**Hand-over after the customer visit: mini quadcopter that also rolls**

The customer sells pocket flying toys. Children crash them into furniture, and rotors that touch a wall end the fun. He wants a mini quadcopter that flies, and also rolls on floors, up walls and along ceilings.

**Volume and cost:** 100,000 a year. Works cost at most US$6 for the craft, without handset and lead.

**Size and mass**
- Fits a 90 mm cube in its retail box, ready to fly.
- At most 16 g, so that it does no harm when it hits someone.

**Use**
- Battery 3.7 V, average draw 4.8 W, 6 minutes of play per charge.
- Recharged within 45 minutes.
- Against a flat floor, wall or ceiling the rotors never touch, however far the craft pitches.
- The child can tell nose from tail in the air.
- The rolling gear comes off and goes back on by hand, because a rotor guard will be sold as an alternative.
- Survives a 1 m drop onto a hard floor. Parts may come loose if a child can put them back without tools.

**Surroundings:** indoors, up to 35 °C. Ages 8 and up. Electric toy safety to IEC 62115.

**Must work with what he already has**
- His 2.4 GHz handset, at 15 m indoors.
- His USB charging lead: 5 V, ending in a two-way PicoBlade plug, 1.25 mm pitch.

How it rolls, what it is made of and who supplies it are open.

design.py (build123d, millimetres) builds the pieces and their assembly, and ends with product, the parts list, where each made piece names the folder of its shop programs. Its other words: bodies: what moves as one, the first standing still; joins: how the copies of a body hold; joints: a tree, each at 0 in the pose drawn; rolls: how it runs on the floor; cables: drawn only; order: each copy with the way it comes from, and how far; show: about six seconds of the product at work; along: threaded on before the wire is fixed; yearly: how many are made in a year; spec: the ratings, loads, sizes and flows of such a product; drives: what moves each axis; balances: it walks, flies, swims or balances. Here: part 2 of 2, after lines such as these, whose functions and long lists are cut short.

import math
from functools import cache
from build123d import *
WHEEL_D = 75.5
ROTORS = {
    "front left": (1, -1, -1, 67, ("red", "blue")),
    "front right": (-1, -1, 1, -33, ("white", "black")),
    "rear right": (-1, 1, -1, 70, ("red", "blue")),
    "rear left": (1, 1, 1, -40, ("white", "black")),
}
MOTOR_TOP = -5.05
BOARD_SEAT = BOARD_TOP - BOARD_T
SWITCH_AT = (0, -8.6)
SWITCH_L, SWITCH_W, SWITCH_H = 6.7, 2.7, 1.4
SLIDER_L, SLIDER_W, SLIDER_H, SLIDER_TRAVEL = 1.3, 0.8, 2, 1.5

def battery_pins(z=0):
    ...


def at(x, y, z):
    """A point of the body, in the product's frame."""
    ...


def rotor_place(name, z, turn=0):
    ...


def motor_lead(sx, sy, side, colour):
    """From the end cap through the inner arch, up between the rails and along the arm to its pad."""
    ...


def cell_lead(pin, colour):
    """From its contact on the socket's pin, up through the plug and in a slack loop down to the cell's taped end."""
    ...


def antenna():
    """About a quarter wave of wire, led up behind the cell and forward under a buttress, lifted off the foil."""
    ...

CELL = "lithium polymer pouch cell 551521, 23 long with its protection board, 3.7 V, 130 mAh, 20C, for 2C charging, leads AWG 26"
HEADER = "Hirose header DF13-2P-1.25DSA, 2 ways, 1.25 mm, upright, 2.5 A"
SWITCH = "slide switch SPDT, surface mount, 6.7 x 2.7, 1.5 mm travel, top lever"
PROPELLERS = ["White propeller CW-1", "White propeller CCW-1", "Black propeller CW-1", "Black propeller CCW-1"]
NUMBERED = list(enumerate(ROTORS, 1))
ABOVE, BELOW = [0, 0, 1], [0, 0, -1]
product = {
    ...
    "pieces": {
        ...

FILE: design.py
        # A contact is the header's square pin together with the crimp contact that comes on the cell's lead, inside the plug
        "Battery contact": {"bought": HEADER, "material": "brass, tinned", "finish": "tin", "grams": 0.01},
        "Battery plug": {"bought": "Hirose plug DF13-2S-1.25C, 2 ways, 1.25 mm, 2.5 A on AWG 26", "material": "PA6", "finish": "#f2efe6 plastic", "grams": 0.04},
        "Charging socket": {"bought": "Molex PicoBlade header 53261-0271, 2 ways, 1.25 mm, side entry, 1 A", "material": "PA6", "finish": "#eadfbf plastic", "grams": 0.1},
        "Switch body": {"bought": SWITCH, "material": "steel", "finish": "nickel", "grams": 0.08},
        "Switch slider": {"bought": SWITCH, "material": "PA6", "finish": "black plastic", "grams": 0.01},
        "Cell": {"bought": CELL, "material": "foil pouch, lithium polymer, taped with polyimide", "finish": "#e0a812 plastic", "grams": 3.4},
    },
    "bodies": {
        "body": ["Frame-1"],
        "wheel set": ["Axle-1", "Axle collar-1", "Axle collar-2", "Wheel-1", "Wheel-2"],
        **{f"{name} propeller": [f"Motor shaft-{k}", PROPELLERS[k - 1]] for k, name in NUMBERED},
        "slider": ["Switch slider-1"],
    },
    "joins": [
        ["Canopy-1", "Frame-1", "snap"],
        # A detent rather than a lock: 5 to 8 N pull it out, against the craft's weight of 0.14 N, and it lets go before the rod breaks at 10 N
        ["Axle carrier-1", "Canopy-1", "snap"],
        *[[f"Motor can-{k}", "Frame-1", "snap"] for k, _ in NUMBERED],  # the fingers take the thrust, and the slit land's friction the torque
        *[[PROPELLERS[k - 1], f"Motor shaft-{k}", "press"] for k, _ in NUMBERED],
        *[[f"Wheel-{k}", "Axle-1", "press"] for k in (1, 2)],
        *[[f"Axle collar-{k}", "Axle-1", "glue"] for k in (1, 2)],  # toughened cyanoacrylate, good for some 20 N along the rod
        *[[part, "Flight board-1", "solder"] for part in ("Battery socket-1", "Battery contact-1", "Battery contact-2", "Charging socket-1", "Switch body-1")],
        ["Battery plug-1", "Battery socket-1", "press"],  # a friction lock that fingers undo
        # Both are the tape's own adhesive, and no glue is applied
        ["Cell pad-1", "Flight board-1", "glue"],
        ["Cell-1", "Cell pad-1", "glue"],
    ],
    "joints": [
        # Each rotor is driven one way only, right-handed about its axis as given
        *[{"name": f"{name} rotor", "type": "hinge", "on": "body", "moves": f"{name} propeller",
           "at": list(rotor_place(name, MOTOR_TOP).position), "axis": [0, 0, ROTORS[name][2]]} for name in ROTORS],
        {"name": "axle", "type": "hinge", "on": "body", "moves": "wheel set", "at": at(0, 0, 0), "axis": [1, 0, 0]},
        {"name": "power switch", "type": "slide", "on": "body", "moves": "slider", "at": at(*SWITCH_AT, BOARD_SEAT - SWITCH_H / 2), "axis": [1, 0, 0], "range": [0, SLIDER_TRAVEL]},
    ],
    "drives": [{"joint": f"{name} rotor", "by": [f"Motor can-{k}", f"Motor shaft-{k}"], "rated": 0.00022, "peak": 0.0004, "speed": 240000} for k, name in NUMBERED],
    "rolls": {"along": [0, -1, 0], "wheels": [["axle", "Wheel-1", "Wheel-2"]]},
    "balances": True,  # it flies; at rest the body hangs under the axle
    # Rails. VBAT: the cell, 3.7 V, 2.4 A at most, through its two leads and the battery plug.
    # +5V: the charging socket, 0.26 A, into charger U5 under the board's tail. It charges only with the power switch off, and turns the red lights on when done.
    # VM: VBAT behind the P-FET Q5, which the power switch on the board gates; 3.7 V, 1.9 A at full throttle. +3V0: regulator U4 from VM; 3 V, 0.05 A.
    # Each motor hangs on VM by its own pair of leads, and a low-side FET (Q1 to Q4, in the order of ROTORS) drives it.
    # The controller reads the motors' current at two shunts, holds it to 2.3 A and stops a blocked motor.
    # Gyro, radio and controller sit on the board, on +3V0; the blue lights hang on VM and the red ones on a pin; the radio's only cable is its antenna.
    "cables": [
        *[motor_lead(sx, sy, side, colour) for sx, sy, _, _, colours in ROTORS.values() for side, colour in zip((-1, 1), colours)],
        *[cell_lead(pin, colour) for pin, colour in zip(battery_pins(), ("black", "red"))],
        antenna(),
    ],
    "order": [
        {"put": ["Frame-1"]},
        *[{"put": [f"Motor can-{k}", f"Motor shaft-{k}"], "from": ABOVE, "travel": 16} for k, _ in NUMBERED],
        {"group": "board", "steps": [
            {"put": ["Flight board-1"]},
            {"put": ["Switch body-1", "Switch slider-1"], "from": BELOW, "travel": 6},
            {"put": ["Battery socket-1", "Battery contact-1", "Battery contact-2"], "from": ABOVE, "travel": 6},
            {"put": ["Charging socket-1"], "from": ABOVE, "travel": 6}]},
        {"put": ["@board"], "from": ABOVE, "travel": 20},
        {"put": [f"Board screw-{k}" for k, _ in NUMBERED], "from": ABOVE, "travel": 15},
        # Here the eight motor leads are threaded through the arms and soldered to their pads, and the antenna into its hole
        {"put": ["Cell pad-1"], "from": ABOVE, "travel": 15},
        {"put": ["Cell-1"], "from": ABOVE, "travel": 15},
        {"put": ["Battery plug-1"], "from": ABOVE, "travel": 4},  # on the slack of the cell's leads
        {"put": ["Canopy-1"], "from": ABOVE, "travel": 20},
        {"put": ["Canopy screw-1", "Canopy screw-2"], "from": BELOW, "travel": 15},
        {"put": PROPELLERS, "from": ABOVE, "travel": 10},
        {"group": "wheels", "steps": [
            {"put": ["Axle carrier-1"]},
            {"put": ["Axle-1"], "from": [1, 0, 0], "travel": 50},
            # Each collar is glued from its outer end, against a shim that sets the end float and keeps the glue from the carrier.
            *[{"put": [f"Axle collar-{k}"], "from": [side, 0, 0], "travel": 32} for k, side in ((1, -1), (2, 1))],
            *[{"put": [f"Wheel-{k}"], "from": [side, 0, 0], "travel": 8} for k, side in ((1, -1), (2, 1))]]},
        {"put": ["@wheels"], "from": ABOVE, "travel": 45},
    ],
    "show": [
        {"move": {"power switch": SLIDER_TRAVEL}, "seconds": 0.5},
        {"light": True, "move": {f"{name} rotor": 720 for name in ROTORS}, "seconds": 1},
        {"move": {"roll": 120, **{f"{name} rotor": 3240 for name in ROTORS}}, "seconds": 2.5},
        {"move": {"roll": 0, **{f"{name} rotor": 5760 for name in ROTORS}}, "seconds": 2.5},
    ],
    "spec": {"size": [80, WHEEL_D, WHEEL_D], "grams": 13.9, "volts": 3.7, "watts": 4.8, "run_hours": 0.1, "use": "toy", "drop_mm": 1000},
}
